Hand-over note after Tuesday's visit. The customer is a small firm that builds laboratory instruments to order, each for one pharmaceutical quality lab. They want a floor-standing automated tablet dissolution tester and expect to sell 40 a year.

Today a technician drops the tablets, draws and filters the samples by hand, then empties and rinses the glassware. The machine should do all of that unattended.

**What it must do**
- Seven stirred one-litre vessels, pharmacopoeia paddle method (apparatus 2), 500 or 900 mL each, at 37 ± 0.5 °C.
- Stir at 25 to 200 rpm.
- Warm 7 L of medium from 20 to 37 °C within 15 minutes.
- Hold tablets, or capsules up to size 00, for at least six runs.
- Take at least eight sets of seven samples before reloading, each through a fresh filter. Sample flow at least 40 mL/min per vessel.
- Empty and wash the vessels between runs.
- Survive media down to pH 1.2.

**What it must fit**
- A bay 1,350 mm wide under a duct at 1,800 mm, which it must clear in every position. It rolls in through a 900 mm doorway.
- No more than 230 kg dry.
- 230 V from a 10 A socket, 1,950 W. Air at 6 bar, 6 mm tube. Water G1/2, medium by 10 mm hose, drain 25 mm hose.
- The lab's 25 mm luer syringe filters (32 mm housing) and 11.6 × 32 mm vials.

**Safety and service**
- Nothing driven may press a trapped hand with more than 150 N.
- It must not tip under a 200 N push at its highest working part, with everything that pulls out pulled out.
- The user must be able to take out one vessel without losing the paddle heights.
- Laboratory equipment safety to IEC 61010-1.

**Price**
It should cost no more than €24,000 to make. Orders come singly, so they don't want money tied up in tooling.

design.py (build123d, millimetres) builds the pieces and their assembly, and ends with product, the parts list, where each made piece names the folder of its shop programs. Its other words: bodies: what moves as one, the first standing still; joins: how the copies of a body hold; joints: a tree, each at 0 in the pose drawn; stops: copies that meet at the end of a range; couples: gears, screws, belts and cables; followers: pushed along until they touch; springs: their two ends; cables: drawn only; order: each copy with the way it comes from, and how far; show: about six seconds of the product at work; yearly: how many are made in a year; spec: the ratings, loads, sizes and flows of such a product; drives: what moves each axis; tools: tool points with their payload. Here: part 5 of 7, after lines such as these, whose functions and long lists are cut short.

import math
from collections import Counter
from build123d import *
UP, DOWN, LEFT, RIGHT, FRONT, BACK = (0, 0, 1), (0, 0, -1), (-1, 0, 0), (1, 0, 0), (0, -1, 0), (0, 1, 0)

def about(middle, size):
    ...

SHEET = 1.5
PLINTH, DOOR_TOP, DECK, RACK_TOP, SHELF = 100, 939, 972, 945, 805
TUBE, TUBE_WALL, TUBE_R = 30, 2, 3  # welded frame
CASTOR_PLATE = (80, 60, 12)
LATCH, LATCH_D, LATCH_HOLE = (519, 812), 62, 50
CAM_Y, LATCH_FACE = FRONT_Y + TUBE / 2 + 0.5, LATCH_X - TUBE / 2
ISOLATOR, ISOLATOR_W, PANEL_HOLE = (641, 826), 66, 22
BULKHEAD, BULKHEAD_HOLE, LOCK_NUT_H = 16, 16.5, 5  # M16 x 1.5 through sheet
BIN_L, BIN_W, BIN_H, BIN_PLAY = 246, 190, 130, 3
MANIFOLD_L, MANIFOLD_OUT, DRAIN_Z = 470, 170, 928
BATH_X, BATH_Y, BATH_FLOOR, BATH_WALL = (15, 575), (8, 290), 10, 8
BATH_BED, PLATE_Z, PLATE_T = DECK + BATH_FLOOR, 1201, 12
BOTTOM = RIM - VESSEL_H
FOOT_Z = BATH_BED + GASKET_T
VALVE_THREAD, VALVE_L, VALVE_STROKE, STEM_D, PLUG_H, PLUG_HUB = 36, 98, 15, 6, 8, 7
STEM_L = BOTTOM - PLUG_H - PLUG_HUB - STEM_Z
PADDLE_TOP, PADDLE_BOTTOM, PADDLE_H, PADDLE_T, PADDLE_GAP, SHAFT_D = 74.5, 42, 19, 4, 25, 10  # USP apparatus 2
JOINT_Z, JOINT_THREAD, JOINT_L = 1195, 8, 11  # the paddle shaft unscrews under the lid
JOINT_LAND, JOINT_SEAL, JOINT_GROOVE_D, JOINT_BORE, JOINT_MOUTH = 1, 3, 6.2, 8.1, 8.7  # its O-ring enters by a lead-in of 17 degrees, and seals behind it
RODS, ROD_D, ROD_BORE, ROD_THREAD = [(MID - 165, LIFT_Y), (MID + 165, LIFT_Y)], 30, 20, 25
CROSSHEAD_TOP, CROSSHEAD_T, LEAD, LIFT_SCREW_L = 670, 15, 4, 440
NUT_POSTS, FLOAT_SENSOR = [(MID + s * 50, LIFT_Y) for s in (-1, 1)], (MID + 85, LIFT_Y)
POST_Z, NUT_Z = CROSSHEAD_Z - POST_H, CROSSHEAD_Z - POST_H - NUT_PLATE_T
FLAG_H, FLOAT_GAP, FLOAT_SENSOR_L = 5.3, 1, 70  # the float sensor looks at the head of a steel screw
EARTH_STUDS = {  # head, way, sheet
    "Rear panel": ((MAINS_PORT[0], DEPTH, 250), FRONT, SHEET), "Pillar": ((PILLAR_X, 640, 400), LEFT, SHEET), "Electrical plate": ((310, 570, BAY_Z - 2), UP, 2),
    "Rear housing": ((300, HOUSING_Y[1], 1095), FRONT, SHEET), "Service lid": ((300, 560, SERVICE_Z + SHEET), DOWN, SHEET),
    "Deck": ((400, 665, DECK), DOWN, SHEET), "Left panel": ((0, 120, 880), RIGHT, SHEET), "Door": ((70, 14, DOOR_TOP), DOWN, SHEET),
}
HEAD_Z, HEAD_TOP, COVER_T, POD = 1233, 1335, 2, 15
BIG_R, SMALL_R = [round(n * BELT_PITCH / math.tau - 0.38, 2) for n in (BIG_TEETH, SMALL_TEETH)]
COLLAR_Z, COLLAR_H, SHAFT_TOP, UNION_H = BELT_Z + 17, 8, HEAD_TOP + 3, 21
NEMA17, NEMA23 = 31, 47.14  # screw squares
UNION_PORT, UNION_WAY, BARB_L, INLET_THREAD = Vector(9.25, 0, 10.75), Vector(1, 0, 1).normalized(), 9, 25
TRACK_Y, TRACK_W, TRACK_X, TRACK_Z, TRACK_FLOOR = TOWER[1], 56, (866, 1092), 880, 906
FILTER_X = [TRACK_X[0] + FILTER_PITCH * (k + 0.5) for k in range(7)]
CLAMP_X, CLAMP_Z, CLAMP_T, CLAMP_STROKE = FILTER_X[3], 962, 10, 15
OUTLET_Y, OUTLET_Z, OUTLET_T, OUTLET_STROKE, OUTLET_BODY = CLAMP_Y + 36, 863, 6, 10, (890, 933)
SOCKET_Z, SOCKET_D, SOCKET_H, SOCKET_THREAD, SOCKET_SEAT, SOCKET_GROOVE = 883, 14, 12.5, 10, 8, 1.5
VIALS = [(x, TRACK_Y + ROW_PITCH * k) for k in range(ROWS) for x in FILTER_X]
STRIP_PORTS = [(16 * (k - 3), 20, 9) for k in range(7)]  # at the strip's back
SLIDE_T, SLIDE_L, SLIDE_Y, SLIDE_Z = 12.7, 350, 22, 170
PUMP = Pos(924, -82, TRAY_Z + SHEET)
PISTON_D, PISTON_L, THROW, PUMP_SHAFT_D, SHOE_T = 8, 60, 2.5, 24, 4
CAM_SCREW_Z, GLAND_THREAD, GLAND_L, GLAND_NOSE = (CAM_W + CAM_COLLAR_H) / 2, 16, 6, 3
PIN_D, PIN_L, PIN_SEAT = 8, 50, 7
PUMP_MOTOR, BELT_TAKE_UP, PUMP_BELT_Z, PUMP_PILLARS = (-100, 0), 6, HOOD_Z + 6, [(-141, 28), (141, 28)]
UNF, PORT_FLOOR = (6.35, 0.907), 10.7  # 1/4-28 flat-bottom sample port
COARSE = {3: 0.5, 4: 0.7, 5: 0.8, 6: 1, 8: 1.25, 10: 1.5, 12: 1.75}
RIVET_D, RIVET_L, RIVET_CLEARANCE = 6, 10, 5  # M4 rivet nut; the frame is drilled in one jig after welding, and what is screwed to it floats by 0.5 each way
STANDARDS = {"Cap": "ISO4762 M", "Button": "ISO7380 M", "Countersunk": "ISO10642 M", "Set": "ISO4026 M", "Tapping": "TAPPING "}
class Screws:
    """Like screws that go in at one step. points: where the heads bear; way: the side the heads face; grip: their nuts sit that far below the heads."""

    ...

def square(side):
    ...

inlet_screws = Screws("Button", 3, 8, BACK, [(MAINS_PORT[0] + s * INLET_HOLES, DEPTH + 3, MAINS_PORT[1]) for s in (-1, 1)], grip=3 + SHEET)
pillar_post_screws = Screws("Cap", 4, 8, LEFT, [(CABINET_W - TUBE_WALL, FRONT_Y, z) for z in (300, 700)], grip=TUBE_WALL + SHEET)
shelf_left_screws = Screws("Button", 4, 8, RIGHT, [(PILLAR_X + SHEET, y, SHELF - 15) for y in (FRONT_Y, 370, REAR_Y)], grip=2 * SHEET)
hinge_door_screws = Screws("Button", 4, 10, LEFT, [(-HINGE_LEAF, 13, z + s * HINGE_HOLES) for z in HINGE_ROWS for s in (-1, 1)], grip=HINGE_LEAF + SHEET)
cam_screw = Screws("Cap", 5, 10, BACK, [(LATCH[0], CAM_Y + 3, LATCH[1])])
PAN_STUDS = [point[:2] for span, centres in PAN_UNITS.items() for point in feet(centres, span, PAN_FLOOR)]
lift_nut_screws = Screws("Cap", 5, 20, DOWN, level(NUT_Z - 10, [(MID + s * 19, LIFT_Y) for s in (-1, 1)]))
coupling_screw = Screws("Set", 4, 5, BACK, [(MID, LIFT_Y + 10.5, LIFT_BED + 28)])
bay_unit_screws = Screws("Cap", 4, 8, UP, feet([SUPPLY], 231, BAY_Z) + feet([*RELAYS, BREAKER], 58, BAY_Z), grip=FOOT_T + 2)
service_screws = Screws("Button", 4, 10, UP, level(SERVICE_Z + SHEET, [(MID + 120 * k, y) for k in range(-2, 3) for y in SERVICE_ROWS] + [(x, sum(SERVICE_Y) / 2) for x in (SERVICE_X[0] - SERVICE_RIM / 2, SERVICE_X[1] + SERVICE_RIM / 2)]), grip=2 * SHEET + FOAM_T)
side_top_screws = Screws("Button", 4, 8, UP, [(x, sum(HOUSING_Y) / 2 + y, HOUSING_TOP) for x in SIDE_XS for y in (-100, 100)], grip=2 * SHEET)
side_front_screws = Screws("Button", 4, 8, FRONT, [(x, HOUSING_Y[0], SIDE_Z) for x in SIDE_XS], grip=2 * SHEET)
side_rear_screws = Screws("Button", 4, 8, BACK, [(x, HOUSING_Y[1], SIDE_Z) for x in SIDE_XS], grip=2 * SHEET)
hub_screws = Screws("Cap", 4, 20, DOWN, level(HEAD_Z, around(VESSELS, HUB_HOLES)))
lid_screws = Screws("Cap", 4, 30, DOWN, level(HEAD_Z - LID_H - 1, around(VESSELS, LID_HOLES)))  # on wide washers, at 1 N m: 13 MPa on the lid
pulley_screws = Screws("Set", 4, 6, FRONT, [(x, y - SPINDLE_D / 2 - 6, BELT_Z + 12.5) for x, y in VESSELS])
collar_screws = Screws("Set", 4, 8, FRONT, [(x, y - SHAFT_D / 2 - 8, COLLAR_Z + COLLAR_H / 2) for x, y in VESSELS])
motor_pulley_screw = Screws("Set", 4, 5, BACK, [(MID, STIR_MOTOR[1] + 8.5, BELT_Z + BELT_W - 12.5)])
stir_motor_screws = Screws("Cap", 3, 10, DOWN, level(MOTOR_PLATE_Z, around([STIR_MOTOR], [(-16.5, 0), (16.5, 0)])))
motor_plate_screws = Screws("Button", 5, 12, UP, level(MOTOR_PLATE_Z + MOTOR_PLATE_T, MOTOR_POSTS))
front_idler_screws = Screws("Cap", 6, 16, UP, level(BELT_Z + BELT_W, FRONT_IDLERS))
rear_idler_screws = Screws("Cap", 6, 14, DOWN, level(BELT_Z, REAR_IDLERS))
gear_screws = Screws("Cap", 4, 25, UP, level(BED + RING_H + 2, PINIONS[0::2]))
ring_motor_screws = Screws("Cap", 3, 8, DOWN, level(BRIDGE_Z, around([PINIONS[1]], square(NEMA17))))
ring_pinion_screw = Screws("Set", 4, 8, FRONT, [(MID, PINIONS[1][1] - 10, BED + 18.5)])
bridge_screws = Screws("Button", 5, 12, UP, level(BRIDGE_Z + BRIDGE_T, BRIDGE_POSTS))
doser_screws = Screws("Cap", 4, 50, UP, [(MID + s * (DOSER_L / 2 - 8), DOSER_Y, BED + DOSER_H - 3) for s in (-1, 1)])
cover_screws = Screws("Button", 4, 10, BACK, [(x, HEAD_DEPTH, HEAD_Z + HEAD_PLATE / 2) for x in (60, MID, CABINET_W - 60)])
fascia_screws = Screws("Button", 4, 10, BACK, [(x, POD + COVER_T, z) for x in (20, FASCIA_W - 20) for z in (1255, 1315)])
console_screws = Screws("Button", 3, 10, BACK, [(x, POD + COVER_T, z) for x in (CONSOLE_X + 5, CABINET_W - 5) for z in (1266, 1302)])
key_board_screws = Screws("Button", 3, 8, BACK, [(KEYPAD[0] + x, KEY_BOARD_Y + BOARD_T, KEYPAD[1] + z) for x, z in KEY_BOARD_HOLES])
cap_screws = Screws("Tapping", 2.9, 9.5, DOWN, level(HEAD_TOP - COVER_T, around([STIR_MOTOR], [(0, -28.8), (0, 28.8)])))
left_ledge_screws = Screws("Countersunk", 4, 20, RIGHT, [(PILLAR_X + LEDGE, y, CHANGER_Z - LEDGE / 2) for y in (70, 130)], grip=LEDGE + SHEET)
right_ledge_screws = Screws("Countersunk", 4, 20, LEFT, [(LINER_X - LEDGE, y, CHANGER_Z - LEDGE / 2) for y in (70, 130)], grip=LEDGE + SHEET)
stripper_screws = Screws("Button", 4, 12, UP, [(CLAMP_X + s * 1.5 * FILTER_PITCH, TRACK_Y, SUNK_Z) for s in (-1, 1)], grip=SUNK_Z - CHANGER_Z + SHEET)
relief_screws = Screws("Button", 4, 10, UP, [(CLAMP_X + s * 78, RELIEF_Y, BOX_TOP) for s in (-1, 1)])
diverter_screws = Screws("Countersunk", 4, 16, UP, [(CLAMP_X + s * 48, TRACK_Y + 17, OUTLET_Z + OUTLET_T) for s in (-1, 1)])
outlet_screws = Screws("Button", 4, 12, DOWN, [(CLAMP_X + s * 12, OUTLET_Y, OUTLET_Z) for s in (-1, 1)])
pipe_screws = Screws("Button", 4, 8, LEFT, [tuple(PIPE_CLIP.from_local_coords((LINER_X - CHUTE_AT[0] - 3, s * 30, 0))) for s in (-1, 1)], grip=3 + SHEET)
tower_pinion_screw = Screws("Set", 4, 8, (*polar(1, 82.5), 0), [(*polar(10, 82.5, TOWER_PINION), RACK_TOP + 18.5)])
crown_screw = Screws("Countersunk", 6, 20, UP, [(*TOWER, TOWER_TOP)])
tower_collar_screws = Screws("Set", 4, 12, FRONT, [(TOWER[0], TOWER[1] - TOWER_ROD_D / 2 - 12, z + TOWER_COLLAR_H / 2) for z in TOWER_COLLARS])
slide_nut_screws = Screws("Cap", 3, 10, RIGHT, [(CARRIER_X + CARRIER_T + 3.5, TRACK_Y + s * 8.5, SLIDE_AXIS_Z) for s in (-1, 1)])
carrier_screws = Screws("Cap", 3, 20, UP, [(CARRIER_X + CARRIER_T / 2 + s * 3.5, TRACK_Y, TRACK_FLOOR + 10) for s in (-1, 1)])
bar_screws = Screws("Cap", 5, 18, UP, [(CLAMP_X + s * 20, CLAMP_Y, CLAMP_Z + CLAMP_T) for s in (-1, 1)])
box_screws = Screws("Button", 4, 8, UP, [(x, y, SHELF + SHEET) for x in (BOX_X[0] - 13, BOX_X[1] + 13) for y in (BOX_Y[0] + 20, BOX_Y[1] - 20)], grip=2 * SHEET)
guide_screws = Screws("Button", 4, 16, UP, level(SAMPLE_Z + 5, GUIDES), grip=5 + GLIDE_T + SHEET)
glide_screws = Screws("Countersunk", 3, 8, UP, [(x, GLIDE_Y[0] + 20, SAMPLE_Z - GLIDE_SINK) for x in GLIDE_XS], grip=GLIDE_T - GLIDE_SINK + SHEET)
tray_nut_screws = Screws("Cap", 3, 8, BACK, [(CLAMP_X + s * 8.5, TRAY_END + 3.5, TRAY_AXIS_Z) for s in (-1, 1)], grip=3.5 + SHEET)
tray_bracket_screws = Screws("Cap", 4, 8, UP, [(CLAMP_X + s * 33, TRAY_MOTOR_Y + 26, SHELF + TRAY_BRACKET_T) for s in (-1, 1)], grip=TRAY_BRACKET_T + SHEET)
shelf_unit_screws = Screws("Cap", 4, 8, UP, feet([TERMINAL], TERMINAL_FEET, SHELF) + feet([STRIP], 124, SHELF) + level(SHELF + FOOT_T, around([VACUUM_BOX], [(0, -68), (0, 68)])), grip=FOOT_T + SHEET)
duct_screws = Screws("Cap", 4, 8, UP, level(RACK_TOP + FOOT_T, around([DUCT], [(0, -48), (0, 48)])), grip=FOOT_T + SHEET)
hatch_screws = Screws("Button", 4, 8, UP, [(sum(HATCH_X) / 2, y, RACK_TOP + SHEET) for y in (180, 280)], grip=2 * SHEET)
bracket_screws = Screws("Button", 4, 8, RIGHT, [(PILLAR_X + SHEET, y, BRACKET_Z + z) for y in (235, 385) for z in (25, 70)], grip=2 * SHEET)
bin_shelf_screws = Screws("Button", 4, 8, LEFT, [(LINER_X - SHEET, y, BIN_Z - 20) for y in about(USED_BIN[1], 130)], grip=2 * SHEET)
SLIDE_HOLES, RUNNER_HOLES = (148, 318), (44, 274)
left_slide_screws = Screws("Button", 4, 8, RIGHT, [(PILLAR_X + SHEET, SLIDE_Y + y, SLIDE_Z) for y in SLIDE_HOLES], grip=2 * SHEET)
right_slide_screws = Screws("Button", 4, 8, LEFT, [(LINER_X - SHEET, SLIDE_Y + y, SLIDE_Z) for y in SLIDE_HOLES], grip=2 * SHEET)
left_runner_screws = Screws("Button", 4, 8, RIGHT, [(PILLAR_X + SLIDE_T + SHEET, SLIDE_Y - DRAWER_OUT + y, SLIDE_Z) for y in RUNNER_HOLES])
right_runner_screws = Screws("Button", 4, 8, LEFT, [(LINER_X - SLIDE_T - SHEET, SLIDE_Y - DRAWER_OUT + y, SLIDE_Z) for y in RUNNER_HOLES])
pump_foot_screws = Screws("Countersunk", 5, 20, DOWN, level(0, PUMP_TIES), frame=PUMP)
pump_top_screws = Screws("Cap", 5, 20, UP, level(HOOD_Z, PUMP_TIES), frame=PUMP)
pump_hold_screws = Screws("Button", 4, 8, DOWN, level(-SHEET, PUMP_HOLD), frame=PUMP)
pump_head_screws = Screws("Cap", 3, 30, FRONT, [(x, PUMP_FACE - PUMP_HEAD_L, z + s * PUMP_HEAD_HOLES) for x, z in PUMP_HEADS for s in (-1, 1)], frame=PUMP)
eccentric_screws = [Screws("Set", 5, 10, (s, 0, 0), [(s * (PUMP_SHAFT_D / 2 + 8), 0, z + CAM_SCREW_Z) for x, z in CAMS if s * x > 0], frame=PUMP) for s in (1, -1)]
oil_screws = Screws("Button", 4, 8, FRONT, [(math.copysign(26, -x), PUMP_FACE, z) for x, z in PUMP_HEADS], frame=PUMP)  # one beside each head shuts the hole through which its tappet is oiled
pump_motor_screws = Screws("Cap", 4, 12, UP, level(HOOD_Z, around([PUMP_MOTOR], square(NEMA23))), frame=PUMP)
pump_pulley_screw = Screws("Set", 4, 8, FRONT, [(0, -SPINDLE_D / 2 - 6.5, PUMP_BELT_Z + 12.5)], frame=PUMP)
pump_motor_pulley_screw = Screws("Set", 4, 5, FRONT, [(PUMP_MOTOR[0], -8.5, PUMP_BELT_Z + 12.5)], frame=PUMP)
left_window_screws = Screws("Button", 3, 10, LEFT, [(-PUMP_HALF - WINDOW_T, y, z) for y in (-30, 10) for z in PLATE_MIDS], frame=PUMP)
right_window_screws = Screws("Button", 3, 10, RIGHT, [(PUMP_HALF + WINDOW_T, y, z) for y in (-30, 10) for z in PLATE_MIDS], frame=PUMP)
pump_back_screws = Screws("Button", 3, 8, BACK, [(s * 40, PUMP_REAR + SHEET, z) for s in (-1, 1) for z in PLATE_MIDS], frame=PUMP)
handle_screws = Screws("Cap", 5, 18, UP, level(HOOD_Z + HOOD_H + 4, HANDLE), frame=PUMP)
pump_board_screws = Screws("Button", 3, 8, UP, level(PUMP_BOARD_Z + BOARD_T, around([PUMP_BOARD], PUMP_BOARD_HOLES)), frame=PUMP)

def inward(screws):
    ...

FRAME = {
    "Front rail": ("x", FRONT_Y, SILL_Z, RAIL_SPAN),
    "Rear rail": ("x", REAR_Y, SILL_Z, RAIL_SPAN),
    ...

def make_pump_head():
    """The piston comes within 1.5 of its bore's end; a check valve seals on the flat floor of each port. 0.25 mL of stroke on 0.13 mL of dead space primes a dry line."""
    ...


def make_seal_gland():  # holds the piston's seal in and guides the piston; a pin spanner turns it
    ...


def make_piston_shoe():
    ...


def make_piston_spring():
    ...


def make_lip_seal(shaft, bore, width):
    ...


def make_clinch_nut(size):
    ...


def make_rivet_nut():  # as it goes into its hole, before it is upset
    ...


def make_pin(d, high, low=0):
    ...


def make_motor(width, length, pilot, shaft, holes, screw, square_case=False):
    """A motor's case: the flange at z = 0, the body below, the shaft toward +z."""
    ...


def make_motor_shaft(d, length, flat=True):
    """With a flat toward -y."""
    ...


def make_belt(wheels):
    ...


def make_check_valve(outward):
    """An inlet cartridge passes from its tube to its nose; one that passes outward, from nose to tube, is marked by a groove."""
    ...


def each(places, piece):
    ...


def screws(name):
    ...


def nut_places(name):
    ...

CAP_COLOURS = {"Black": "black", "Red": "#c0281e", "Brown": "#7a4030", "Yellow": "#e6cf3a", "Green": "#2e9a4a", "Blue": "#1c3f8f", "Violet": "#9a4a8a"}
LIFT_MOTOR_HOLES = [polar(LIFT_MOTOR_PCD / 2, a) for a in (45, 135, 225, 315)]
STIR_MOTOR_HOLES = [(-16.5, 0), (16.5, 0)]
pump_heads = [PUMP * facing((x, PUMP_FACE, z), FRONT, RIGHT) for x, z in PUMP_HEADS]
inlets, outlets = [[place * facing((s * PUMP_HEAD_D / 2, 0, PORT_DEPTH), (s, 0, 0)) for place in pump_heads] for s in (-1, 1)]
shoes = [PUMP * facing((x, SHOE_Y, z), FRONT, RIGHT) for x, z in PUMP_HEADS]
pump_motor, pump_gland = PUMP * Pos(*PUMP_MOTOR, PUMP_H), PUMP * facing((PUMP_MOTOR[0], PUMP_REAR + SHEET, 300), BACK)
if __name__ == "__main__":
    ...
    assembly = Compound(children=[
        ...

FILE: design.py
        *each(pump_heads, make_pump_head()),  # Pump head
        *each([place * Pos(0, 0, -24) for place in pump_heads], make_seal_gland()),  # Seal gland
        *each([place * Pos(0, 0, GLAND_L + GLAND_NOSE - 24) for place in pump_heads], make_lip_seal(PISTON_D, 14, 4)),  # Piston seal
        *each(inlets, make_check_valve(False)),  # Inlet check valve
        *each(outlets, make_check_valve(True)),  # Outlet check valve
        *each(shoes, make_piston_shoe()),  # Piston shoe
        *each([place * Pos(0, 0, SHOE_T) for place in shoes], make_pin(PISTON_D, PISTON_L)),  # Piston
        *each([place * Pos(0, 0, SHOE_T) for place in shoes], make_piston_spring()),  # Piston spring
        pump_motor * make_motor(57, 96, 38.1, 8, square(NEMA23), 4, True),  # Pump motor-1
        pump_motor * make_motor_shaft(8, 31),  # Pump motor shaft-1
        PUMP * Pos(0, 0, PUMP_BELT_Z) * make_belt([((0, 0), BIG_R), (PUMP_MOTOR, SMALL_R)]),  # Pump belt-1

        *each(nut_places("Clinch nut M3"), make_clinch_nut(3)),  # Clinch nut M3
        *each(nut_places("Clinch nut M4"), make_clinch_nut(4)),  # Clinch nut M4
        *each(nut_places("Rivet nut M4"), make_rivet_nut()),  # Rivet nut M4
        *screws("Button screw M3x8"),  # Button screw M3x8
        *screws("Button screw M3x10"),  # Button screw M3x10
        *screws("Button screw M3x12"),  # Button screw M3x12
        *screws("Button screw M4x8"),  # Button screw M4x8
        *screws("Button screw M4x10"),  # Button screw M4x10
        *screws("Button screw M4x12"),  # Button screw M4x12
        *screws("Button screw M4x16"),  # Button screw M4x16
        *screws("Button screw M4x20"),  # Button screw M4x20
        *screws("Button screw M5x12"),  # Button screw M5x12
        *screws("Button screw M5x20"),  # Button screw M5x20
        *screws("Cap screw M3x8"),  # Cap screw M3x8
        *screws("Cap screw M3x10"),  # Cap screw M3x10
        *screws("Cap screw M3x20"),  # Cap screw M3x20
        *screws("Cap screw M3x30"),  # Cap screw M3x30
        *screws("Cap screw M4x8"),  # Cap screw M4x8
        *screws("Cap screw M4x12"),  # Cap screw M4x12
        *screws("Cap screw M4x20"),  # Cap screw M4x20
        *screws("Cap screw M4x25"),  # Cap screw M4x25
        *screws("Cap screw M4x30"),  # Cap screw M4x30
        *screws("Cap screw M4x35"),  # Cap screw M4x35
        *screws("Cap screw M4x50"),  # Cap screw M4x50
        *screws("Cap screw M5x10"),  # Cap screw M5x10
        *screws("Cap screw M5x12"),  # Cap screw M5x12
        *screws("Cap screw M5x18"),  # Cap screw M5x18
        *screws("Cap screw M5x20"),  # Cap screw M5x20
        *screws("Cap screw M5x65"),  # Cap screw M5x65
        *screws("Cap screw M5x90"),  # Cap screw M5x90
        *screws("Cap screw M6x14"),  # Cap screw M6x14
        *screws("Cap screw M6x16"),  # Cap screw M6x16
        *screws("Cap screw M6x25"),  # Cap screw M6x25
        *screws("Countersunk screw M3x8"),  # Countersunk screw M3x8
        *screws("Countersunk screw M4x16"),  # Countersunk screw M4x16
        *screws("Countersunk screw M4x20"),  # Countersunk screw M4x20
        *screws("Countersunk screw M5x20"),  # Countersunk screw M5x20
        *screws("Countersunk screw M6x20"),  # Countersunk screw M6x20
        *screws("Countersunk screw M6x25"),  # Countersunk screw M6x25
        *screws("Set screw M4x5"),  # Set screw M4x5
        *screws("Set screw M4x6"),  # Set screw M4x6
        *screws("Set screw M4x8"),  # Set screw M4x8
        *screws("Set screw M4x12"),  # Set screw M4x12
        *screws("Set screw M5x10"),  # Set screw M5x10
        *screws("Tapping screw ST2.9x9.5"),  # Tapping screw ST2.9x9.5
        *screws("Tapping screw ST2.9x19"),  # Tapping screw ST2.9x19
    ])


# ================================================================ product
BLUE, CREAM, NAVY = "#2478c8 paint", "#e2ddc6 paint", "#141c4a paint"
STEEL, ALUMINIUM, ACETAL = "steel DC01", "aluminium 6061-T6", "acetal (POM)"
SEVEN = range(1, 8)


def male(d, pitch, low, high):
    return {"male": True, "d": d, "pitch": pitch, "from": [0, 0, high], "to": [0, 0, low]}


def female(d, pitch, low, high, points=((0, 0),)):
    return [{"male": False, "d": d, "pitch": pitch, "from": [x, y, high], "to": [x, y, low]} for x, y in points]


def across(d, pitch, start, end):
    return {"male": False, "d": d, "pitch": pitch, "from": list(start), "to": list(end)}


def made(material, finish, *names, **more):
    return {name: {"folder": name.lower().replace(" ", "_"), "material": material, "finish": finish, **more} for name in names}


def bought(name, finish, material, grams, *threads, **more):
    return {"bought": name, "finish": finish, "material": material, "grams": grams, **({"threads": list(threads)} if threads else {}), **more}


def standoff(size, length):
    return bought(f"hexagon standoff M{size} x {length}, male-female", "stainless steel", "stainless steel 303", round(length * size * size / 60), male(size, COARSE[size], -8, 0), *female(size, COARSE[size], length - 14, length))


def bulkhead(name, finish, material, grams, grip=SHEET):
    return bought(name, finish, material, grams, male(BULKHEAD, 1.5, -grip - 7, 0))


def motor(case, shaft, name, grams, shaft_grams, holes, screw):
    return {case: bought(name, "black paint", "aluminium A380", grams, *female(screw, COARSE[screw], -10, 0, holes)), shaft: bought(name, "steel", "steel C45", shaft_grams)}


def lip_seal(size):
    return bought(f"FKM lip seal {size}", "black rubber", "rubber FKM", 1)


def check_valve(use, way, bar):
    return bought(f"{use} check valve cartridge 1/4-28 flat-bottom, passing from {way}, sprung to open at {bar} bar", "#e4e0d2 plastic", "PTFE", 2, male(*UNF, -7, 0))


HINGE, LATCH_SET, SWITCH = "lift-off hinge 50 mm", "flush quarter-turn latch, 50 mm hole", "rotary isolator 2-pole 230 V 20 A, red on yellow"
VALVE_CYLINDER = "air cylinder 16 x 15, double acting, non-rotating rod, with reed switch"  # it pulls the plug's ring into the neck against about 40 N; no vessel is filled until the switch says shut
CLAMP_CYLINDER = "guided air cylinder 25 x 15, double acting, with reed switches"
OUTLET_CYLINDER = "guided air cylinder 16 x 10, double acting, with reed switches"
PLUNGER = "hollow spring plunger M10x1, 5 mm stroke, 20 to 30 N, with PEEK male luer"
TRAY_SET = "stepper NEMA 17 24 V 1.2 A with lead screw Tr8x2 x 210 with nut"
LIFT_SET, SLIDE_SET = "lead screw Tr16x4 x 460 with bronze flange nut", "stepper NEMA 17 24 V 1.2 A with lead screw Tr8x2 with nut"
DRAWER_SLIDE = "telescopic slide 350 mm, part extension, 45 kg a pair, with end stops and hold-in detent"
FILTER = "syringe filter 25 mm, luer"

pieces = {
    **made("mild steel S235", CREAM, "Front rail", "Rear rail", "Left sill", "Pillar sill", "Right sill", "Hinge post", "Latch post", "Corner post", "Rear post", "Rack front post", "Rack rear post", "Left top rail", "Right top rail", "Cross rail", "Pan bearer", "Bearer", "Castor plate"),
    **made(STEEL, BLUE, "Door", "Deck", "Left panel", "Rear housing", "Service lid", "Housing side", "Pump back"),
    **made(STEEL, CREAM, "Rear panel", "Pillar", "Rack wall", "Rack liner", "Shelf", "Rack floor", "Hatch", "Bin bracket", "Bin shelf", "Valve box", "Box side", "Sample tray", "Pump tray", "Drawer front"),
    **made("galvanised steel DX51D", "zinc steel", "Electrical plate"),
    **made("HDPE", "white plastic", "Tank floor", "Tank shell", "Tank lid"),
    **made("acrylic", "clear", "Bath floor", "Bath wall", "Bath end", "Clamp guard", "Guard side", "Guard rear", "Tower tube"),
    **made("PC", "clear", "Changer plate"),
    **made("acrylic", "#1d5560 clear", "Pump window"),
    **made(ALUMINIUM, NAVY, "Vessel plate"),
    **made("aluminium 5052-H32", NAVY, "Valance"),
    **made("aluminium 5052-H32", BLUE, "Head cover"),
    **made(ALUMINIUM, BLUE, "Pump column"),
    **made(ALUMINIUM, "black anodised aluminium", "Bath post"),
    **made(ALUMINIUM, "aluminium", "Lift base", "Lift top", "Lift column", "Crosshead", "Nut plate", "Lantern", "Head plate", "Spindle hub", "Stepper bridge", "Motor plate", "Ledge", "Slide plate", "Nut carrier", "Drop bush", "Clamp bar", "Outlet bar", "Pump base", "Pump top", "Pump pillar", "Tower rod"),
    **made("stainless steel 303", "stainless steel", "Lift coupling", "Spindle", "Bearing sleeve", "Shaft collar", "Gear bush", "Pump shaft", "Eccentric", "Piston shoe"),
    **made("stainless steel 420", "stainless steel", "Tower pivot"),
    **made("aluminium 5052-H32", "aluminium", "Stripper", "Tray bracket"),
    **made("stainless spring steel 301", "stainless steel", "Piston spring", "Float spring"),
    **made("stainless steel 304", "stainless steel", "Lift rod"),
    **made("stainless steel 316", "stainless steel", "Stirrer shaft", "Paddle shaft", "Paddle", "Pump head", "Valve stem", "Drip pan"),
    **made(ACETAL, "white plastic", "Vessel clip", "Tablet inlet", "Magazine", "Magazine cassette", "Idler gear", "Pinion", "Pusher", "Tray guide", "Glide strip", "Seal gland", "Nut post", "Tappet"),
    **made("PP", "white plastic", "Outlet socket"),
    **made("PVC", "#8b8b84 plastic", "Valve body", "Vessel lid"),  # unplasticised, for media down to pH 1.2
    **made("PTFE", "white plastic", "Valve plug", "Sampling union"),
    **made(ACETAL, "black plastic", "Head stop", "Feed block", "Tower collar"),
    **made("PVC", "#d8d3bc plastic", "Filter track"),
    **made("PP", "#d8d3bc plastic", "Sample rack"),
    **made("PVC", BLUE, "Fascia", "Console", "Hatch lid"),
    **made("PVC", "#9a9a98 plastic", "Tower foot"),
    **made("PVC", "black plastic", "Tower crown", "Chute pipe"),
    **made("PET", "#dcdfe2 plastic", "Keypad film"),
    **made("PA12", BLUE, "Motor cap", "Pump hood"),
    **made("silicone", "#27406e rubber", "Key mat"),
    **made("PA12", "black plastic", "Filter chute", "Used bin"),
    **made("rubber EPDM", "black rubber", "Valve gasket", "Tank gasket"),
    **made("silicone", "white rubber", "Lid ring"),
    **made("foam", "black rubber", "Service gasket"),
    **made("FR4", "green", "Controller board", "Keypad board", "Pump board"),
    **{s.name: {"bought": f"{STANDARDS[s.kind]}{s.size}x{s.length}", "material": "stainless steel 316", "finish": "stainless steel"} for s in Screws.sets},  # A4; threadlocker on all that turn, slide or shake
    "Clinch nut M3": {"bought": "CLINCH M3"}, "Clinch nut M4": {"bought": "CLINCH M4"},
    "Rivet nut M4": bought("rivet nut M4, flush head, grip 0.5 to 2", "zinc steel", "mild steel S235", 1, *female(4, 0.7, 4, RIVET_L)),
    "Board standoff": {"bought": "STANDOFF M3x10"},
    "Rack pin": {"bought": "STUD M4x10"}, "Earth stud": {"bought": "STUD M4x10"}, "Earth nut": {"bought": "ISO4032 M4", "material": "stainless steel 316", "finish": "stainless steel"},
    "Pan stud": {"bought": "STUD M4x10", "material": "stainless steel 316", "finish": "stainless steel"}, "Pan nut": {"bought": "ISO4032 M4", "material": "stainless steel 316", "finish": "stainless steel"},
    "Tag stud": {"bought": "STUD M4x10"}, "Tag nut": {"bought": "ISO4032 M4", "material": "stainless steel 316", "finish": "stainless steel"},
    "Sensor flag": {"bought": "ISO4017 M8x16", "material": "steel C45", "finish": "zinc steel"},
    "Lid washer": bought("wide washer ISO 7093, 4.3 x 12 x 1", "stainless steel", "stainless steel 316", 0.8),
    "Coupling pin": {"bought": "ISO2338 5x22"}, "Tappet pin": {"bought": f"ISO2338 {PIN_D}x{PIN_L}", "material": "stainless steel 420", "finish": "stainless steel"},
    "Intake screw": {"bought": "ISO4026 M3x3", "material": "stainless steel 316", "finish": "stainless steel"},
    **{f"{name} {ring}": {"bought": f"BEARING {size}"} for name, size in (("Bearing", 6802), ("Idler", 626), ("Lift bearing", 6001)) for ring in ("inner", "outer")},
    "Neck ring": {"bought": "ORING 26x2", "material": "rubber FKM"},
    "Plug ring": {"bought": "ORING 13x2", "material": "rubber FKM"},
    "Shaft ring": {"bought": "ORING 6x1.2", "material": "rubber FKM"},
    "Socket ring": {"bought": "ORING 3.4x1.8", "material": "rubber FKM"},
    "Pump lamp": {"bought": "LED 5"},
    "Stem seal": lip_seal("6x12x4"), "Lid seal": lip_seal("10x19x5"), "Union seal": lip_seal("6x10x4"),
    "Piston seal": bought("FKM rod seal 8x14x4, U-cup, 50 bar", "black rubber", "rubber FKM", 1),
    "Castor": bought("levelling castor 50 mm, M12 stem, 250 kg", "black plastic", "aluminium A380", 550, male(12, 1.75, PLINTH - CASTOR_PLATE[2], PLINTH)),
    "Post leaf": bought(HINGE, "black paint", "zinc", 45), "Door leaf": bought(HINGE, "black paint", "zinc", 40),
    "Latch body": bought(LATCH_SET, "black plastic", "PA6-GF30", 35, male(LATCH_HOLE, 1.5, -20, 0)),
    "Latch grip": bought(LATCH_SET, "black plastic", "zinc", 70, *female(5, 0.8, -CAM_Y, 10 - CAM_Y)),
    "Latch nut": bought("lock nut M50x1.5", "black plastic", "PA6", 10, *female(LATCH_HOLE, 1.5, 0, 8)),
    "Latch cam": bought("latch cam 55 mm", "zinc steel", "mild steel S235", 28),
    "Door switch": bought("coded RFID safety switch 24 V with two safety outputs of 100 mA, on within 10 mm", "#c0281e plastic", "PBT-GF30 V0", 30),
    "Door tag": bought("coded tag for an RFID safety switch", "#c0281e plastic", "PBT-GF30 V0", 15),
    "Isolator plate": bought(SWITCH, "#e0b01e plastic", "PA6", 25, male(PANEL_HOLE, 1, -12, 0)),
    "Isolator knob": bought(SWITCH, "#a01e14 plastic", "PA6", 20),
    "Isolator switch": bought("isolator contact block 2-pole 230 V 20 A", "grey plastic", "PA6-GF30 V0", 130, *female(PANEL_HOLE, 1, -12, 0)),
    "Mains inlet": bought("mains inlet socket IEC 60320 C14, 230 V 10 A", "black plastic", "PA6-GF30 V0", 12),
    "Large grommet": bought("open grommet for a 40 mm hole", "black rubber", "rubber EPDM", 3), "Small grommet": bought("open grommet for a 10 mm hole", "black rubber", "rubber EPDM", 0.5),
    "Tube grommet": bought("open grommet for a 10 mm hole in 2 mm sheet", "white rubber", "silicone", 0.4), "Edge trim": bought("edge trim, U-section for 1.5 mm sheet", "black rubber", "rubber EPDM", 16),
    "Union grommet": bought("open grommet for a 20 mm hole in 2 mm sheet", "white rubber", "silicone", 1), "Sensor grommet": bought("sealing grommet 12 for an 18 mm hole", "black rubber", "rubber EPDM", 1),
    "Rod wiper": bought("wiper grommet 30 for a 36 mm hole", "black rubber", "rubber NBR", 3), "Vessel ring": bought("centring ring for a 1 L vessel, 108 x 112, with flange", "white rubber", "silicone", 10),
    "Gland": bulkhead("cable gland M16x1.5 with strain relief", "grey plastic", "PA6", 8),
    "Vent gland": bulkhead("hose gland M16x1.5", "white plastic", "PA6", 5, COVER_T),
    "Probe socket": bulkhead("capped socket for a temperature probe, M16x1.5", "black plastic", "PA6", 14, COVER_T),
    "Side plug": bulkhead("capped service connector M16x1.5", "black plastic", "PA6", 14, COVER_T),
    "Bath port": bulkhead("sealed tank union M16x1.5 for 10 mm hose", "white plastic", "PP", 9, BATH_FLOOR + SHEET),
    "Medium inlet": bulkhead("bulkhead union M16x1.5 for 10 mm hose", "white plastic", "PP", 7),
    "Air coupling": bulkhead("bulkhead air coupling M16x1.5", "brass", "brass C360", 30),
    "Line filter": bulkhead("air line filter M16x1.5", "white plastic", "PP", 14),
    "Tablet inlet nut": bought("lock nut M25x1.5", "grey plastic", "PA6", 2, *female(INLET_THREAD, 1.5, 0, 6)),
    "Lock nut": bought("lock nut M16x1.5", "grey plastic", "PA6", 1, *female(BULKHEAD, 1.5, 0, LOCK_NUT_H)),
    "Water inlet": bought("bulkhead union G1/2", "brass", "brass CW617N", 70, male(20.96, 1.814, -8.5, 0)),
    "Inlet nut": bought("lock nut G1/2", "brass", "brass CW617N", 14, *female(20.96, 1.814, 0, 6)),
    "Drain outlet": bought("bulkhead barb G3/4 for 25 mm hose", "grey plastic", "PP", 14, male(26.44, 1.814, -8.5, 0)),
    "Drain nut": bought("lock nut G3/4", "grey plastic", "PP", 2, *female(26.44, 1.814, 0, 6)),
    "Hose barb": bought("hose barb M10x1 with thread sealant", "white plastic", "PP", 2, male(10, 1, -6.5, 0)),
    "Tank coupling": bought("quick hose coupling M10x1 with thread sealant", "white plastic", "PP", 4, male(10, 1, -6.5, 0)),
    "Tank spray": bought("tank rinsing nozzle with quick hose coupling, M10x1 with thread sealant", "white plastic", "PP", 5, male(10, 1, -6.5, 0)),
    "Tank probe": bought("Pt100 probe 6 x 100, M10x1 with thread sealant", "stainless steel", "stainless steel 316", 35, male(10, 1, -10, 0)),
    "Tank valve": bought("three three-way solenoid valves in one block, 24 V 4 W, with bus node and Pt100 input", "grey plastic", "PP", 420),
    "Strainer": bought("bowl strainer with wall bracket and screw-off bowl, 0.5 mm mesh, two inlets, for 10 mm hose", "grey plastic", "PP", 220),
    "Air unit": bought("air filter and regulator 6 bar with 3/2 dump valve 24 V 2 W, which exhausts without power", "grey plastic", "aluminium A380", 520),
    "Tube barb": bought("barb M5 for 4 mm tube, with thread sealant", "white plastic", "PP", 0.3, male(5, 0.8, -7, 0)),
    "Leak sensor": bought("leak sensor 24 V", "black plastic", "PP", 15),
    "Balance": bought("platform load cell 34 kg, 1 g, 24 V", "stainless steel", "stainless steel 304", 5200),
    "Diaphragm pump": bought("diaphragm pump 24 V 25 W, 1.6 L/min", "grey plastic", "PP", 750),
    "Bath pump": bought("circulating pump 24 V 30 W, 8 L/min", "black plastic", "PP", 950),
    "Heater": bought("flow heater 230 V 800 W with thermostat and thermal fuse", "stainless steel", "stainless steel 316", 1900),
    "Inlet valve": bought("two solenoid valves in one block, 24 V 8 W, normally closed, for medium and for wash water", "grey plastic", "PP", 320),
    "Air valve terminal": bought("air valve terminal, 8 solenoid valves 5/2 24 V 1 W, with bus node and sensor inputs", "grey plastic", "aluminium A380", 620),
    "Waste manifold": bought("drain manifold, 8 inlets", "grey plastic", "PP", 190),
    "Bath probe": bought("Pt100 and level probe M12x1 with 0 to 10 V transmitter, 0 V when dry", "stainless steel", "stainless steel 316", 60, male(12, 1, -PLATE_T, 0)),
    "Vessel": bought("precision dissolution vessel 1 L, bore within 0.15, with ground drain neck", "clear", "glass", 520),
    "Tray foot": bought("push-in bumper 10 x 18 for a 5 mm hole", "white rubber", "silicone", 1.7),
    "Filler bung": bought("bung for a 24 mm hole", "black rubber", "rubber EPDM", 8),
    "Valve nut": bought("lock nut M36x1.5", "grey plastic", "PA6", 8, *female(VALVE_THREAD, 1.5, 0, 8)),
    "Valve cylinder": bought(VALVE_CYLINDER, "stainless steel", "stainless steel 304", 85, male(16, 1.5, 0, 12)),
    "Valve rod": bought(VALVE_CYLINDER, "stainless steel", "stainless steel 304", 12, *female(4, 0.7, 4, 13)),
    "Lift bush": bought("flanged sintered bush 30x36x28", "bronze", "sintered bronze", 62),
    "Lift buffer": bought("buffer ring 29x42x9", "black rubber", "rubber NBR", 7),
    "Rod nut": bought("lock nut KM5, M25x1.5", "steel", "steel C45", 28, *female(ROD_THREAD, 1.5, 0, 7)),
    "Lift screw": bought(LIFT_SET, "stainless steel", "stainless steel 304", 580), "Lift nut": bought(LIFT_SET, "bronze", "phosphor bronze", 220),
    **motor("Lift motor", "Lift motor shaft", "brushless motor 24 V 60 W with 14:1 gearhead, Hall sensors, a 0.1 N m brake that holds without power, and a driver with a run input for each direction, which frees the brake only while it runs", 1600, 39, LIFT_MOTOR_HOLES, 5),
    **motor("Stirrer motor", "Stirrer motor shaft", "flat brushless motor 24 V 70 W with 5:1 gearhead, driver and encoder", 360, 17, STIR_MOTOR_HOLES, 3),
    **motor("Magazine motor", "Magazine motor shaft", "stepper NEMA 17 24 V 1.2 A, 0.4 N m, shaft 24 mm", 280, 7, square(NEMA17), 3),
    **motor("Tower motor", "Tower motor shaft", "stepper NEMA 17 24 V 1.2 A, 0.4 N m, shaft 33 mm", 280, 8, square(NEMA17), 3),
    **motor("Slide motor", "Slide screw", SLIDE_SET, 240, 55, square(NEMA17), 3),
    **motor("Pump motor", "Pump motor shaft", "stepper NEMA 23 24 V 2.8 A, 1.2 N m, with driver and encoder", 1100, 20, square(NEMA23), 4),
    "Slide nut": bought(SLIDE_SET, "brass", "brass C360", 13),
    **motor("Tray motor", "Tray screw", TRAY_SET, 240, 85, square(NEMA17), 3),
    "Tray nut": bought(TRAY_SET, "brass", "brass C360", 13),
    "Shoulder screw": bought("shoulder screw ISO 7379 10 x 100, M8", "blackened steel", "alloy steel 42CrMo4", 75, male(8, 1.25, 0, 13)),
    "Float sensor": bought("inductive safety switch M12x1 x 70, 24 V, with two safety outputs, on within 2 mm of steel", "nickel", "brass C360", 35, male(12, 1, 0, FLOAT_SENSOR_L)),
    "Lift sensor": bought("inductive proximity switch M12x1, 24 V, factor 1: on within 6 mm of aluminium as of steel", "stainless steel", "stainless steel 303", 25, male(12, 1, 0, 50)),
    "Home sensor": bought("optical proximity switch M5x0.5, 24 V", "stainless steel", "stainless steel 303", 4, male(5, 0.5, 0, 25)),
    "Tower sensor": bought("optical proximity switch M8x1, 24 V", "stainless steel", "stainless steel 303", 9, male(8, 1, 0, 30)),
    "Tower sensor nut": bought("lock nut M8x1", "stainless steel", "stainless steel 303", 3, *female(8, 1, 0, 4)),
    "Relief manifold": bought("manifold of 7 relief valves 3 bar with pressure sensors 24 V, a common waste port and bus node", "grey plastic", "PP", 420, *female(4, 0.7, -10, 0, [(x - CLAMP_X, 0) for x, y, z in relief_screws.points])),
    "Diverter": bought(
        "manifold of 7 three-way solenoid valves 24 V 1 W, each with a dosing needle, 15 uL behind the seat, with bus node", "#d8d3bc plastic", "PP", 260,
        *female(4, 0.7, -12, 0, [(x - CLAMP_X, y - TRACK_Y) for x, y, z in diverter_screws.points]),
        *[{**thread, "male": True} for thread in female(SOCKET_THREAD, 1, SOCKET_Z - OUTLET_Z - 2, SOCKET_Z - OUTLET_Z + 4.5, [(x - CLAMP_X, 0) for x in FILTER_X])],
    ),
    "Pipe clip": bought("pipe clip 40 with two lugs", "grey plastic", "PP", 12),
    "Lift sensor nut": bought("lock nut M12x1", "nickel", "brass C360", 4, *female(12, 1, 0, 4)),
    "Home sensor nut": bought("lock nut M5x0.5", "stainless steel", "stainless steel 303", 0.4, *female(5, 0.5, 0, 2.5)),
    "Power supply": bought("enclosed power supply 230 V to 24 V 350 W, fused, short-circuit proof, with fan", "aluminium", "aluminium 5052-H32", 900),
    "Heater relay": bought("solid-state relay 230 V 10 A, covered", "black plastic", "PBT-GF30 V0", 90),
    "Breaker": bought("residual-current circuit breaker 230 V 10 A with line filter and terminals", "grey plastic", "PA6-GF30 V0", 280),
    "Earth lug": bought("ring terminal M4", "tin", "copper", 0.5),
    "Display": bought("graphic LCD module 128 x 64, 5 V", "#8d9a90 plastic", "glass", 45),
    "Cover standoff": standoff(6, 90), "Pump board standoff": standoff(3, 20), "Motor standoff": standoff(5, 65), "Bridge standoff": standoff(5, 25), "Handle standoff": standoff(5, 75), "Guard standoff": standoff(5, 65),
    "Idler standoff": {**standoff(6, 55), "bought": "round standoff M6 x 55, 10 across, male-female, with spanner flats"},
    "Cover knob": bought("high thumb screw M6 with foot", "black plastic", "PA6", 14, male(6, 1, -12, 0)),
    "Plate grip": bought("taper grip M6", "black plastic", "PA6", 5, male(6, 1, -9, 0)),
    "Wave washer": bought("wave washer 15x18, fitted height 1", "steel", "stainless spring steel 301", 0.3),
    "Pump wave washer": bought("wave washer 20x23.8 for a bearing's outer ring, free height 2.4, 60 N at its fitted height of 1.5", "steel", "stainless spring steel 301", 0.4),
    "Idler spacer": bought("spacer ring 6x10x2", "steel", "stainless steel 303", 1),
    "Large pulley": bought("toothed pulley HTD 3M, 40 teeth, bore 15", "aluminium", ALUMINIUM, 35, across(4, 0.7, (0, -14, 12.5), (0, -7.5, 12.5))),
    "Small pulley": bought("toothed pulley HTD 3M, 20 teeth, bore 8", "aluminium", ALUMINIUM, 11, across(4, 0.7, (0, -9, 12.5), (0, -4, 12.5))),
    "Stirrer belt": bought("toothed belt HTD 3M, 6 wide, 1245 long", "black rubber", "rubber CR", 20),
    "Pump belt": bought("toothed belt HTD 3M, 6 wide, 291 long", "black rubber", "rubber CR", 4),
    "Fill nozzle": bought("fill nozzle M6", "white plastic", "PP", 1, male(6, 1, 0, 6)),
    "Spray nozzle": bought("spray nozzle M6", "white plastic", "PP", 1, male(6, 1, 0, 6)),
    "Dosing manifold": bought("solenoid valve manifold 24 V 2 W, 7 medium and 7 wash outlets, a return inlet into each medium outlet, with bus node and Pt100 input", "grey plastic", "PP", 950),
    **{f"{name} plug": bought(f"port plug 1/4-28 with face seal, {name.lower()}", f"{colour} plastic", "PP", 1, male(*UNF, -6, 0)) for name, colour in CAP_COLOURS.items()},
    "Clamp cylinder": bought(CLAMP_CYLINDER, "aluminium", ALUMINIUM, 520),
    "Clamp rods": bought(CLAMP_CYLINDER, "stainless steel", "stainless steel 304", 230, *female(5, 0.8, -10, 0, [(-20, 0), (20, 0)])),
    "Outlet cylinder": bought(OUTLET_CYLINDER, "aluminium", ALUMINIUM, 210),
    "Outlet rods": bought(OUTLET_CYLINDER, "stainless steel", "stainless steel 304", 110, *female(4, 0.7, 0, 8, [(x - CLAMP_X, 0) for x, y, z in outlet_screws.points])),
    "Nozzle sleeve": bought(PLUNGER, "#c9a877 plastic", "PP", 2, male(10, 1, -CLAMP_T, 0)), "Luer nozzle": bought(PLUNGER, "#c9a877 plastic", "PP", 3),  # PEEK
    "Filter": bought(FILTER, "white plastic", "PP", 3),
    "Tall filter stack": bought(f"22 nested: {FILTER}", "#c9c9dc plastic", "PP", 66, prop=True),
    "Short filter stack": bought(f"16 nested: {FILTER}", "clear", "PP", 48, prop=True),
    "Vial": bought("vial 11.6 x 32, 1.5 mL", "clear", "glass", 2, prop=True),
    "Union strip": bought("strip of 7 elbow unions 1/4-28", "white plastic", "PP", 40, *[across(*UNF, (x, y, z), (x, y - 8, z)) for x, y, z in STRIP_PORTS]),
    "Vacuum controller": bought("vacuum controller with gauge and vent valve, 24 V 15 W", "#1a3a9a paint", STEEL, 1600),
    "Junction box": bought("junction box 80 x 80 with terminals", "white plastic", "ABS V0", 110),
    "Bin": bought(f"stacking bin {BIN_L} x {BIN_W} x {BIN_H} with grip slots", "#101a3c plastic", "PP", 290),
    "Slide rail": bought(DRAWER_SLIDE, "zinc steel", STEEL, 280),
    "Slide runner": bought(DRAWER_SLIDE, "zinc steel", STEEL, 190, *[across(4, 0.7, (SLIDE_T, y, 0), (4.2, y, 0)) for y in RUNNER_HOLES]),
    "Handle": bought("bow handle, 128 mm centres", "black plastic", "PA6-GF30", 26),
    "Pump display": bought("LED display module, 4 digits, 5 V, serial", "#1c1c30 plastic", "ABS", 40),
    "Pump knob": bought("rotary encoder with knob", "#6d6248 plastic", "ABS", 10, male(7, 0.75, -12, 0)),
    "Inlet check valve": check_valve("inlet", "tube to nose", 0.2), "Outlet check valve": check_valve("outlet", "nose to tube", 0.2),
    "Return check valve": check_valve("outlet", "nose to tube", 0.07),  # keeps a return line from running back out of its socket while the filters are changed
    "Piston": bought("ground alumina piston 8 x 60", "white plastic", "ceramic", 12),
    **{f"Cam bearing {ring}": bought("stainless ball bearing S6807-2RS, 35 x 47 x 7", "stainless steel", "stainless steel 420", grams) for ring, grams in (("inner", 11), ("outer", 18))},
    "Knob nut": bought("lock nut M7x0.75", "nickel", "brass C360", 0.8, *female(7, 0.75, 0, 2)),
}

for name, threads in {
    "Valve body": [male(VALVE_THREAD, 1.5, -30.5, -4), *female(16, 1.5, -VALVE_L, 13 - VALVE_L), across(10, 1, (0, 16.5, DRAIN_Z - FOOT_Z), (0, 8, DRAIN_Z - FOOT_Z))],
    "Valve stem": [male(4, 0.7, -7, -1.5), male(4, 0.7, STEM_L + 1.2, STEM_L + 10)],
    "Tablet inlet": [male(INLET_THREAD, 1.5, -11, -2)],
    "Seal gland": [male(GLAND_THREAD, 1, 0, GLAND_L)],
    "Nut plate": female(12, 1, NUT_Z, POST_Z, [FLOAT_SENSOR]),
    "Valve plug": female(4, 0.7, -PLUG_HUB, 11 - PLUG_HUB),
    "Lift rod": [male(ROD_THREAD, 1.5, -24, -3), male(ROD_THREAD, 1.5, HEAD_Z - CROSSHEAD_TOP + 3, HEAD_Z - CROSSHEAD_TOP + 24)],
    "Sampling union": female(*UNF, UNION_H - 7, UNION_H),
    "Stirrer shaft": [male(JOINT_THREAD, 1, -JOINT_L, -JOINT_SEAL)],
    "Paddle shaft": female(JOINT_THREAD, 1, JOINT_Z - BOTTOM - PADDLE_GAP - JOINT_L - 1, JOINT_Z - BOTTOM - PADDLE_GAP - JOINT_SEAL),
}.items():
    pieces[name]["threads"] = threads


def n(name, *numbers):
    """Copies of a piece: the first, or those numbered."""
    return [f"{name}-{k}" for k in numbers or (1,)]


def one(*names):
    return [f"{name}-1" for name in names]


def seven(*names):
    return [f"{name}-{k}" for name in names for k in SEVEN]


def of(*sets):
    return [copy for s in sets for copy in s.copies]


def pairs(first, second, how):
    return [[a, b, how] for a, b in zip(first, second * len(first) if len(second) == 1 else second)]


def tube_round(place):
    """The frame tube that a rivet nut sits in."""
    for name, (axis, u, v, span) in FRAME.items():
        spans = [about(u, TUBE), about(v, TUBE)]
        spans.insert("xyz".index(axis), span)
        if all(low < at < high for at, (low, high) in zip((place * Pos(0, 0, 1)).position, spans)):
            return f"{name}-1"


RIVETED = [s for s in Screws.sets if s.nut_name == "Rivet nut M4"]
PORT_PLUGS = one(*[f"{name} plug" for name in CAP_COLOURS])
ALL_VIALS, PAN_NUMBERS = n("Vial", *range(1, len(VIALS) + 1)), range(1, len(PAN_STUDS) + 1)
LID_WASHERS, CASSETTES = n("Lid washer", *range(1, len(lid_screws.points) + 1)), n("Magazine cassette", *range(1, 15))
CLINCHED = {
    "Door-1": [hinge_door_screws], "Sample tray-1": [tray_nut_screws], "Rack liner-1": [right_ledge_screws, right_slide_screws, pipe_screws, bin_shelf_screws],
    "Pillar-1": [pillar_post_screws, shelf_left_screws, left_ledge_screws, left_slide_screws, bracket_screws, duct_screws, hatch_screws],
    "Shelf-1": [box_screws, guide_screws, glide_screws, shelf_unit_screws, tray_bracket_screws], "Rear panel-1": [inlet_screws],
    "Electrical plate-1": [bay_unit_screws], "Rear housing-1": [service_screws], "Stripper-1": [stripper_screws],
}
SIDE_NUTS = {f"Housing side-{k + 1}": [(side_top_screws.nuts[2 * k : 2 * k + 2], DOWN), ([side_front_screws.nuts[k]], BACK), ([side_rear_screws.nuts[k]], FRONT)] for k in (0, 1)}
NUTS = {**{sheet: [(s.nuts, inward(s)) for s in sets] for sheet, sets in CLINCHED.items()}, **SIDE_NUTS}

bodies = {
    "cabinet": one("Front rail"),
    "door": one("Door", "Latch body", "Latch nut", "Door tag") + n("Door leaf", 1, 2) + n("Tag stud", 1, 2) + n("Tag nut", 1, 2) + of(hinge_door_screws) + hinge_door_screws.nuts + [f"Earth {part}-{len(EARTH_STUDS)}" for part in ("stud", "lug", "nut")],
    "latch": one("Latch grip", "Latch cam") + of(cam_screw),
    "isolator": one("Isolator knob"),
    "lift screw": one("Lift screw", "Lift bearing inner", "Lift coupling", "Coupling pin", "Lift motor shaft") + of(coupling_screw),
    "carriage": one("Lift nut", "Nut plate", "Float sensor") + n("Nut post", 1, 2) + n("Float spring", 1, 2) + n("Lift sensor nut", 3) + of(lift_nut_screws),
    "head": [
        *one("Crosshead", "Sensor flag", "Head plate", "Head cover", "Fascia", "Console", "Keypad film", "Key mat", "Keypad board", "Display", "Motor cap", "Probe socket", "Side plug", "Vent gland"),
        *one("Stirrer belt", "Motor plate", "Stirrer motor", "Dosing manifold", "Stepper bridge", "Magazine motor", "Home sensor", "Home sensor nut"), *PORT_PLUGS,
        *seven("Spindle hub", "Vessel lid", "Lid ring", "Lid seal", "Fill nozzle", "Spray nozzle", "Sampling union", "Union seal", "Union grommet", "Tablet inlet", "Tablet inlet nut", "Tube grommet"), *n("Tube barb", *range(1, 22)),
        *[copy for name in ("Lift rod", "Lift buffer", "Shoulder screw", "Cover standoff", "Cover knob", "Idler standoff", "Gear bush", "Bridge standoff") for copy in n(name, 1, 2)],
        *[copy for name in ("Rod nut", "Idler spacer", "Idler inner", "Motor standoff") for copy in n(name, 1, 2, 3, 4)],
        *n("Bearing outer", *range(1, 15)), *n("Lock nut", 1, 2, 3), *LID_WASHERS,
        *of(hub_screws, lid_screws, stir_motor_screws, motor_plate_screws, front_idler_screws, rear_idler_screws, gear_screws, ring_motor_screws, bridge_screws, doser_screws, cover_screws, fascia_screws, console_screws, key_board_screws, cap_screws),
    ],
    **{f"stirrer {k}": [f"{name}-{k}" for name in ("Spindle", "Bearing sleeve", "Wave washer", "Large pulley", "Shaft collar", "Stirrer shaft", "Shaft ring", "Paddle shaft", "Intake screw", "Paddle")] + n("Bearing inner", k, k + 7) + [pulley_screws.copies[k - 1], collar_screws.copies[k - 1]] for k in SEVEN},
    "stirrer rotor": one("Stirrer motor shaft", "Small pulley") + of(motor_pulley_screw),
    **{f"idler {k}": n("Idler outer", k) for k in (1, 2, 3, 4)},
    **{f"magazine {k}": n("Magazine", k) + n("Magazine cassette", k, k + 7) for k in SEVEN},
    "magazine rotor": one("Magazine motor shaft", "Pinion") + of(ring_pinion_screw),
    **{f"idler gear {k}": n("Idler gear", k) for k in (1, 2)},
    **{f"valve {k}": [f"{name}-{k}" for name in ("Valve rod", "Valve stem", "Valve plug", "Plug ring")] for k in SEVEN},
    "carousel": one("Tower foot", "Tower crown", "Tower rod", "Tall filter stack", "Short filter stack") + n("Tower tube", *range(1, 7)) + n("Tower collar", 1, 2) + of(crown_screw, tower_collar_screws),
    "carousel rotor": one("Tower motor shaft") + n("Pinion", 2) + of(tower_pinion_screw),
    "pusher": one("Pusher", "Nut carrier", "Slide nut") + of(slide_nut_screws, carrier_screws),
    "slide screw": one("Slide screw"),
    "clamp": one("Clamp rods", "Clamp bar") + seven("Nozzle sleeve") + of(bar_screws),
    **{f"nozzle {k}": n("Luer nozzle", k) for k in SEVEN},
    "outlet": one("Outlet rods", "Outlet bar", "Diverter") + seven("Outlet socket", "Socket ring") + of(diverter_screws, outlet_screws),
    "sample tray": one("Sample tray", "Sample rack", "Tray nut") + n("Rack pin", 1, 2) + n("Tray foot", 1, 2) + ALL_VIALS + of(tray_nut_screws) + tray_nut_screws.nuts,
    "tray screw": one("Tray screw"),
    "drawer": [
        *one("Pump tray", "Drawer front", "Pump base", "Pump top", "Pump column", "Pump back", "Pump hood", "Handle", "Pump display", "Pump knob", "Knob nut", "Pump motor", "Pump belt", "Pump board", "Pump wave washer"),
        *[copy for name in ("Slide runner", "Pump pillar", "Pump window", "Handle standoff", "Pump lamp") for copy in n(name, 1, 2)],
        *seven("Pump head", "Piston seal", "Seal gland", "Piston spring", "Inlet check valve", "Outlet check valve"), *n("Bearing outer", 15, 16), *n("Gland", 2), *n("Lock nut", 10),
        *n("Tappet pin", *range(1, 15)), *n("Pump board standoff", 1, 2, 3, 4),
        *of(left_runner_screws, right_runner_screws, pump_foot_screws, pump_top_screws, pump_hold_screws, pump_head_screws, oil_screws, pump_motor_screws, left_window_screws, right_window_screws, pump_back_screws, handle_screws, pump_board_screws),
    ],
    "pump shaft": one("Pump shaft") + seven("Eccentric", "Cam bearing inner") + n("Bearing inner", 15, 16) + n("Large pulley", 8) + of(*eccentric_screws, pump_pulley_screw),
    **{f"cam ring {k}": n("Cam bearing outer", k) for k in SEVEN},
    "pump rotor": one("Pump motor shaft") + n("Small pulley", 2) + of(pump_motor_pulley_screw),
    **{f"tappet {k}": n("Tappet", k) for k in SEVEN},
    **{f"piston {k}": n("Piston", k) + n("Piston shoe", k) for k in SEVEN},
}

joins = [
    # the frame is MIG welded, drilled, then powder coated
    *[[f"{sill} sill-1", f"{rail} rail-1", "weld"] for sill in ("Left", "Pillar", "Right") for rail in ("Front", "Rear")],
    *pairs(one("Hinge post", "Latch post", "Rack front post"), one("Front rail"), "weld"),
    *pairs(one("Corner post", "Rear post", "Rack rear post"), one("Rear rail"), "weld"),
    *pairs(one("Hinge post", "Corner post", "Bearer") + n("Cross rail", 1, 2), one("Left top rail"), "weld"),
    *pairs(one("Latch post", "Rear post", "Bearer") + n("Cross rail", 1, 2), one("Right top rail"), "weld"),
    *pairs(n("Castor plate", 1, 2), one("Left sill"), "weld"), *pairs(n("Castor plate", 3, 4), one("Right sill"), "weld"),
    *[[f"Pan bearer-{k}", sill, "weld"] for k in (1, 2, 3) for sill in one("Left sill", "Pillar sill")],
    ["Drawer front-1", "Pump tray-1", "weld"], *pairs(n("Box side", 1, 2), one("Valve box"), "weld"),  # spot welds
    ["Tank floor-1", "Tank shell-1", "weld"],  # hot-gas weld
    *pairs(seven("Paddle"), seven("Paddle shaft"), "weld"),  # laser welds, which also close the shaft
    *[[nut, tube_round(place), "crimp"] for s in RIVETED for nut, place in zip(s.nuts, s.nut_places)],
    # clinch nuts, standoffs and studs are pressed into the bare sheet and masked while it is coated
    *[[nut, sheet, "press"] for sheet, sets in NUTS.items() for nuts, way in sets for nut in nuts],
    *pairs(n("Board standoff", *range(1, 7)), one("Electrical plate"), "press"), *pairs(n("Rack pin", 1, 2) + n("Tray foot", 1, 2), one("Sample tray"), "press"), *pairs(n("Pan stud", *PAN_NUMBERS), one("Drip pan"), "press"),
    *pairs(n("Earth stud", *range(1, len(EARTH_STUDS) + 1)), one(*EARTH_STUDS), "press"), *pairs(n("Tag stud", 1, 2), one("Door"), "press"),
    *pairs(n("Bath wall", 1, 2) + n("Bath end", 1, 2), one("Bath floor"), "glue"), *[[f"Bath end-{a}", f"Bath wall-{b}", "glue"] for a in (1, 2) for b in (1, 2)],  # two-part acrylic cement
    *pairs(n("Guard side", 1, 2) + one("Guard rear"), one("Clamp guard"), "glue"),  # solvent cement
    *[[f"Tower tube-{k}", end, "glue"] for k in range(1, 7) for end in one("Tower foot", "Tower crown")],  # two-part acrylic cement
    ["Chute pipe-1", "Pipe clip-1", "clamp"],  # its top only slips into the chute
    ["Keypad film-1", "Console-1", "glue"],  # self-adhesive
    ["Display-1", "Keypad board-1", "solder"],
    *pairs(one("Pump display") + n("Pump lamp", 1, 2), one("Pump hood"), "glue"), *pairs(seven("Piston"), seven("Piston shoe"), "glue"),  # epoxy
    *pairs(seven("Cam bearing inner"), seven("Eccentric"), "press"),
    *pairs(seven("Stem seal"), seven("Valve body"), "press"), *pairs(seven("Lid seal"), seven("Vessel lid"), "press"),
    *pairs(seven("Union seal"), seven("Sampling union"), "press"), *pairs(seven("Piston seal"), seven("Pump head"), "press"),
    *pairs(one("Filler bung") + n("Head stop", 1, 2) + seven("Vessel ring"), one("Vessel plate"), "press"), *pairs(n("Nut post", 1, 2), one("Nut plate"), "press"),
    ["Drop bush-1", "Changer plate-1", "press"], *pairs(n("Tappet pin", *range(1, 15)), one("Pump column"), "press"), *pairs(seven("Sampling union"), seven("Union grommet"), "press"),
    # a grommet's groove snaps over the edge of its hole
    *pairs(seven("Tube grommet", "Union grommet"), one("Head cover"), "press"), *pairs(n("Large grommet", 1, 2, 3, 4), one("Pillar"), "press"), ["Large grommet-5", "Shelf-1", "press"],
    *pairs(one("Small grommet", "Sensor grommet") + n("Rod wiper", 1, 2), one("Rear housing"), "press"),
    # bushes, buffers, the pin and the bearings' rings; every ring also lies against a shoulder
    *pairs(n("Lift bush", 1, 2), one("Lift base"), "press"), *pairs(n("Lift bush", 3, 4), one("Lift top"), "press"),
    *pairs(n("Lift buffer", 1, 2), n("Lift rod", 1, 2), "press"),
    ["Coupling pin-1", "Lift coupling-1", "press"], ["Lift bearing inner-1", "Lift screw-1", "press"], ["Lift bearing outer-1", "Lift base-1", "press"],
    *pairs(n("Bearing outer", *range(1, 16)), seven("Spindle hub", "Spindle hub") + one("Pump base"), "press"),
    *pairs(n("Bearing inner", *SEVEN, 15, 16), seven("Spindle") + one("Pump shaft", "Pump shaft"), "press"),
    ["Tank floor-1", "Balance-1", "rests"], ["Tank gasket-1", "Tank shell-1", "rests"], ["Tank lid-1", "Tank gasket-1", "rests"], ["Hatch lid-1", "Hatch-1", "rests"], ["Bin-1", "Bin bracket-1", "rests"], ["Used bin-1", "Bin shelf-1", "rests"],
    ["Sample rack-1", "Sample tray-1", "rests"], *pairs(ALL_VIALS, one("Sample rack"), "rests"), *pairs(seven("Filter"), one("Filter track"), "rests"), *pairs(CASSETTES, seven("Magazine", "Magazine"), "rests"),
]


def joint(name, kind, on, point, axis=UP, moves=None, **more):
    return {"name": name, "type": kind, "on": on, "moves": moves or name, "at": list(point), "axis": list(axis), **more}


def in_pump(x, y, z):
    return tuple((PUMP * Pos(x, y, z)).position)
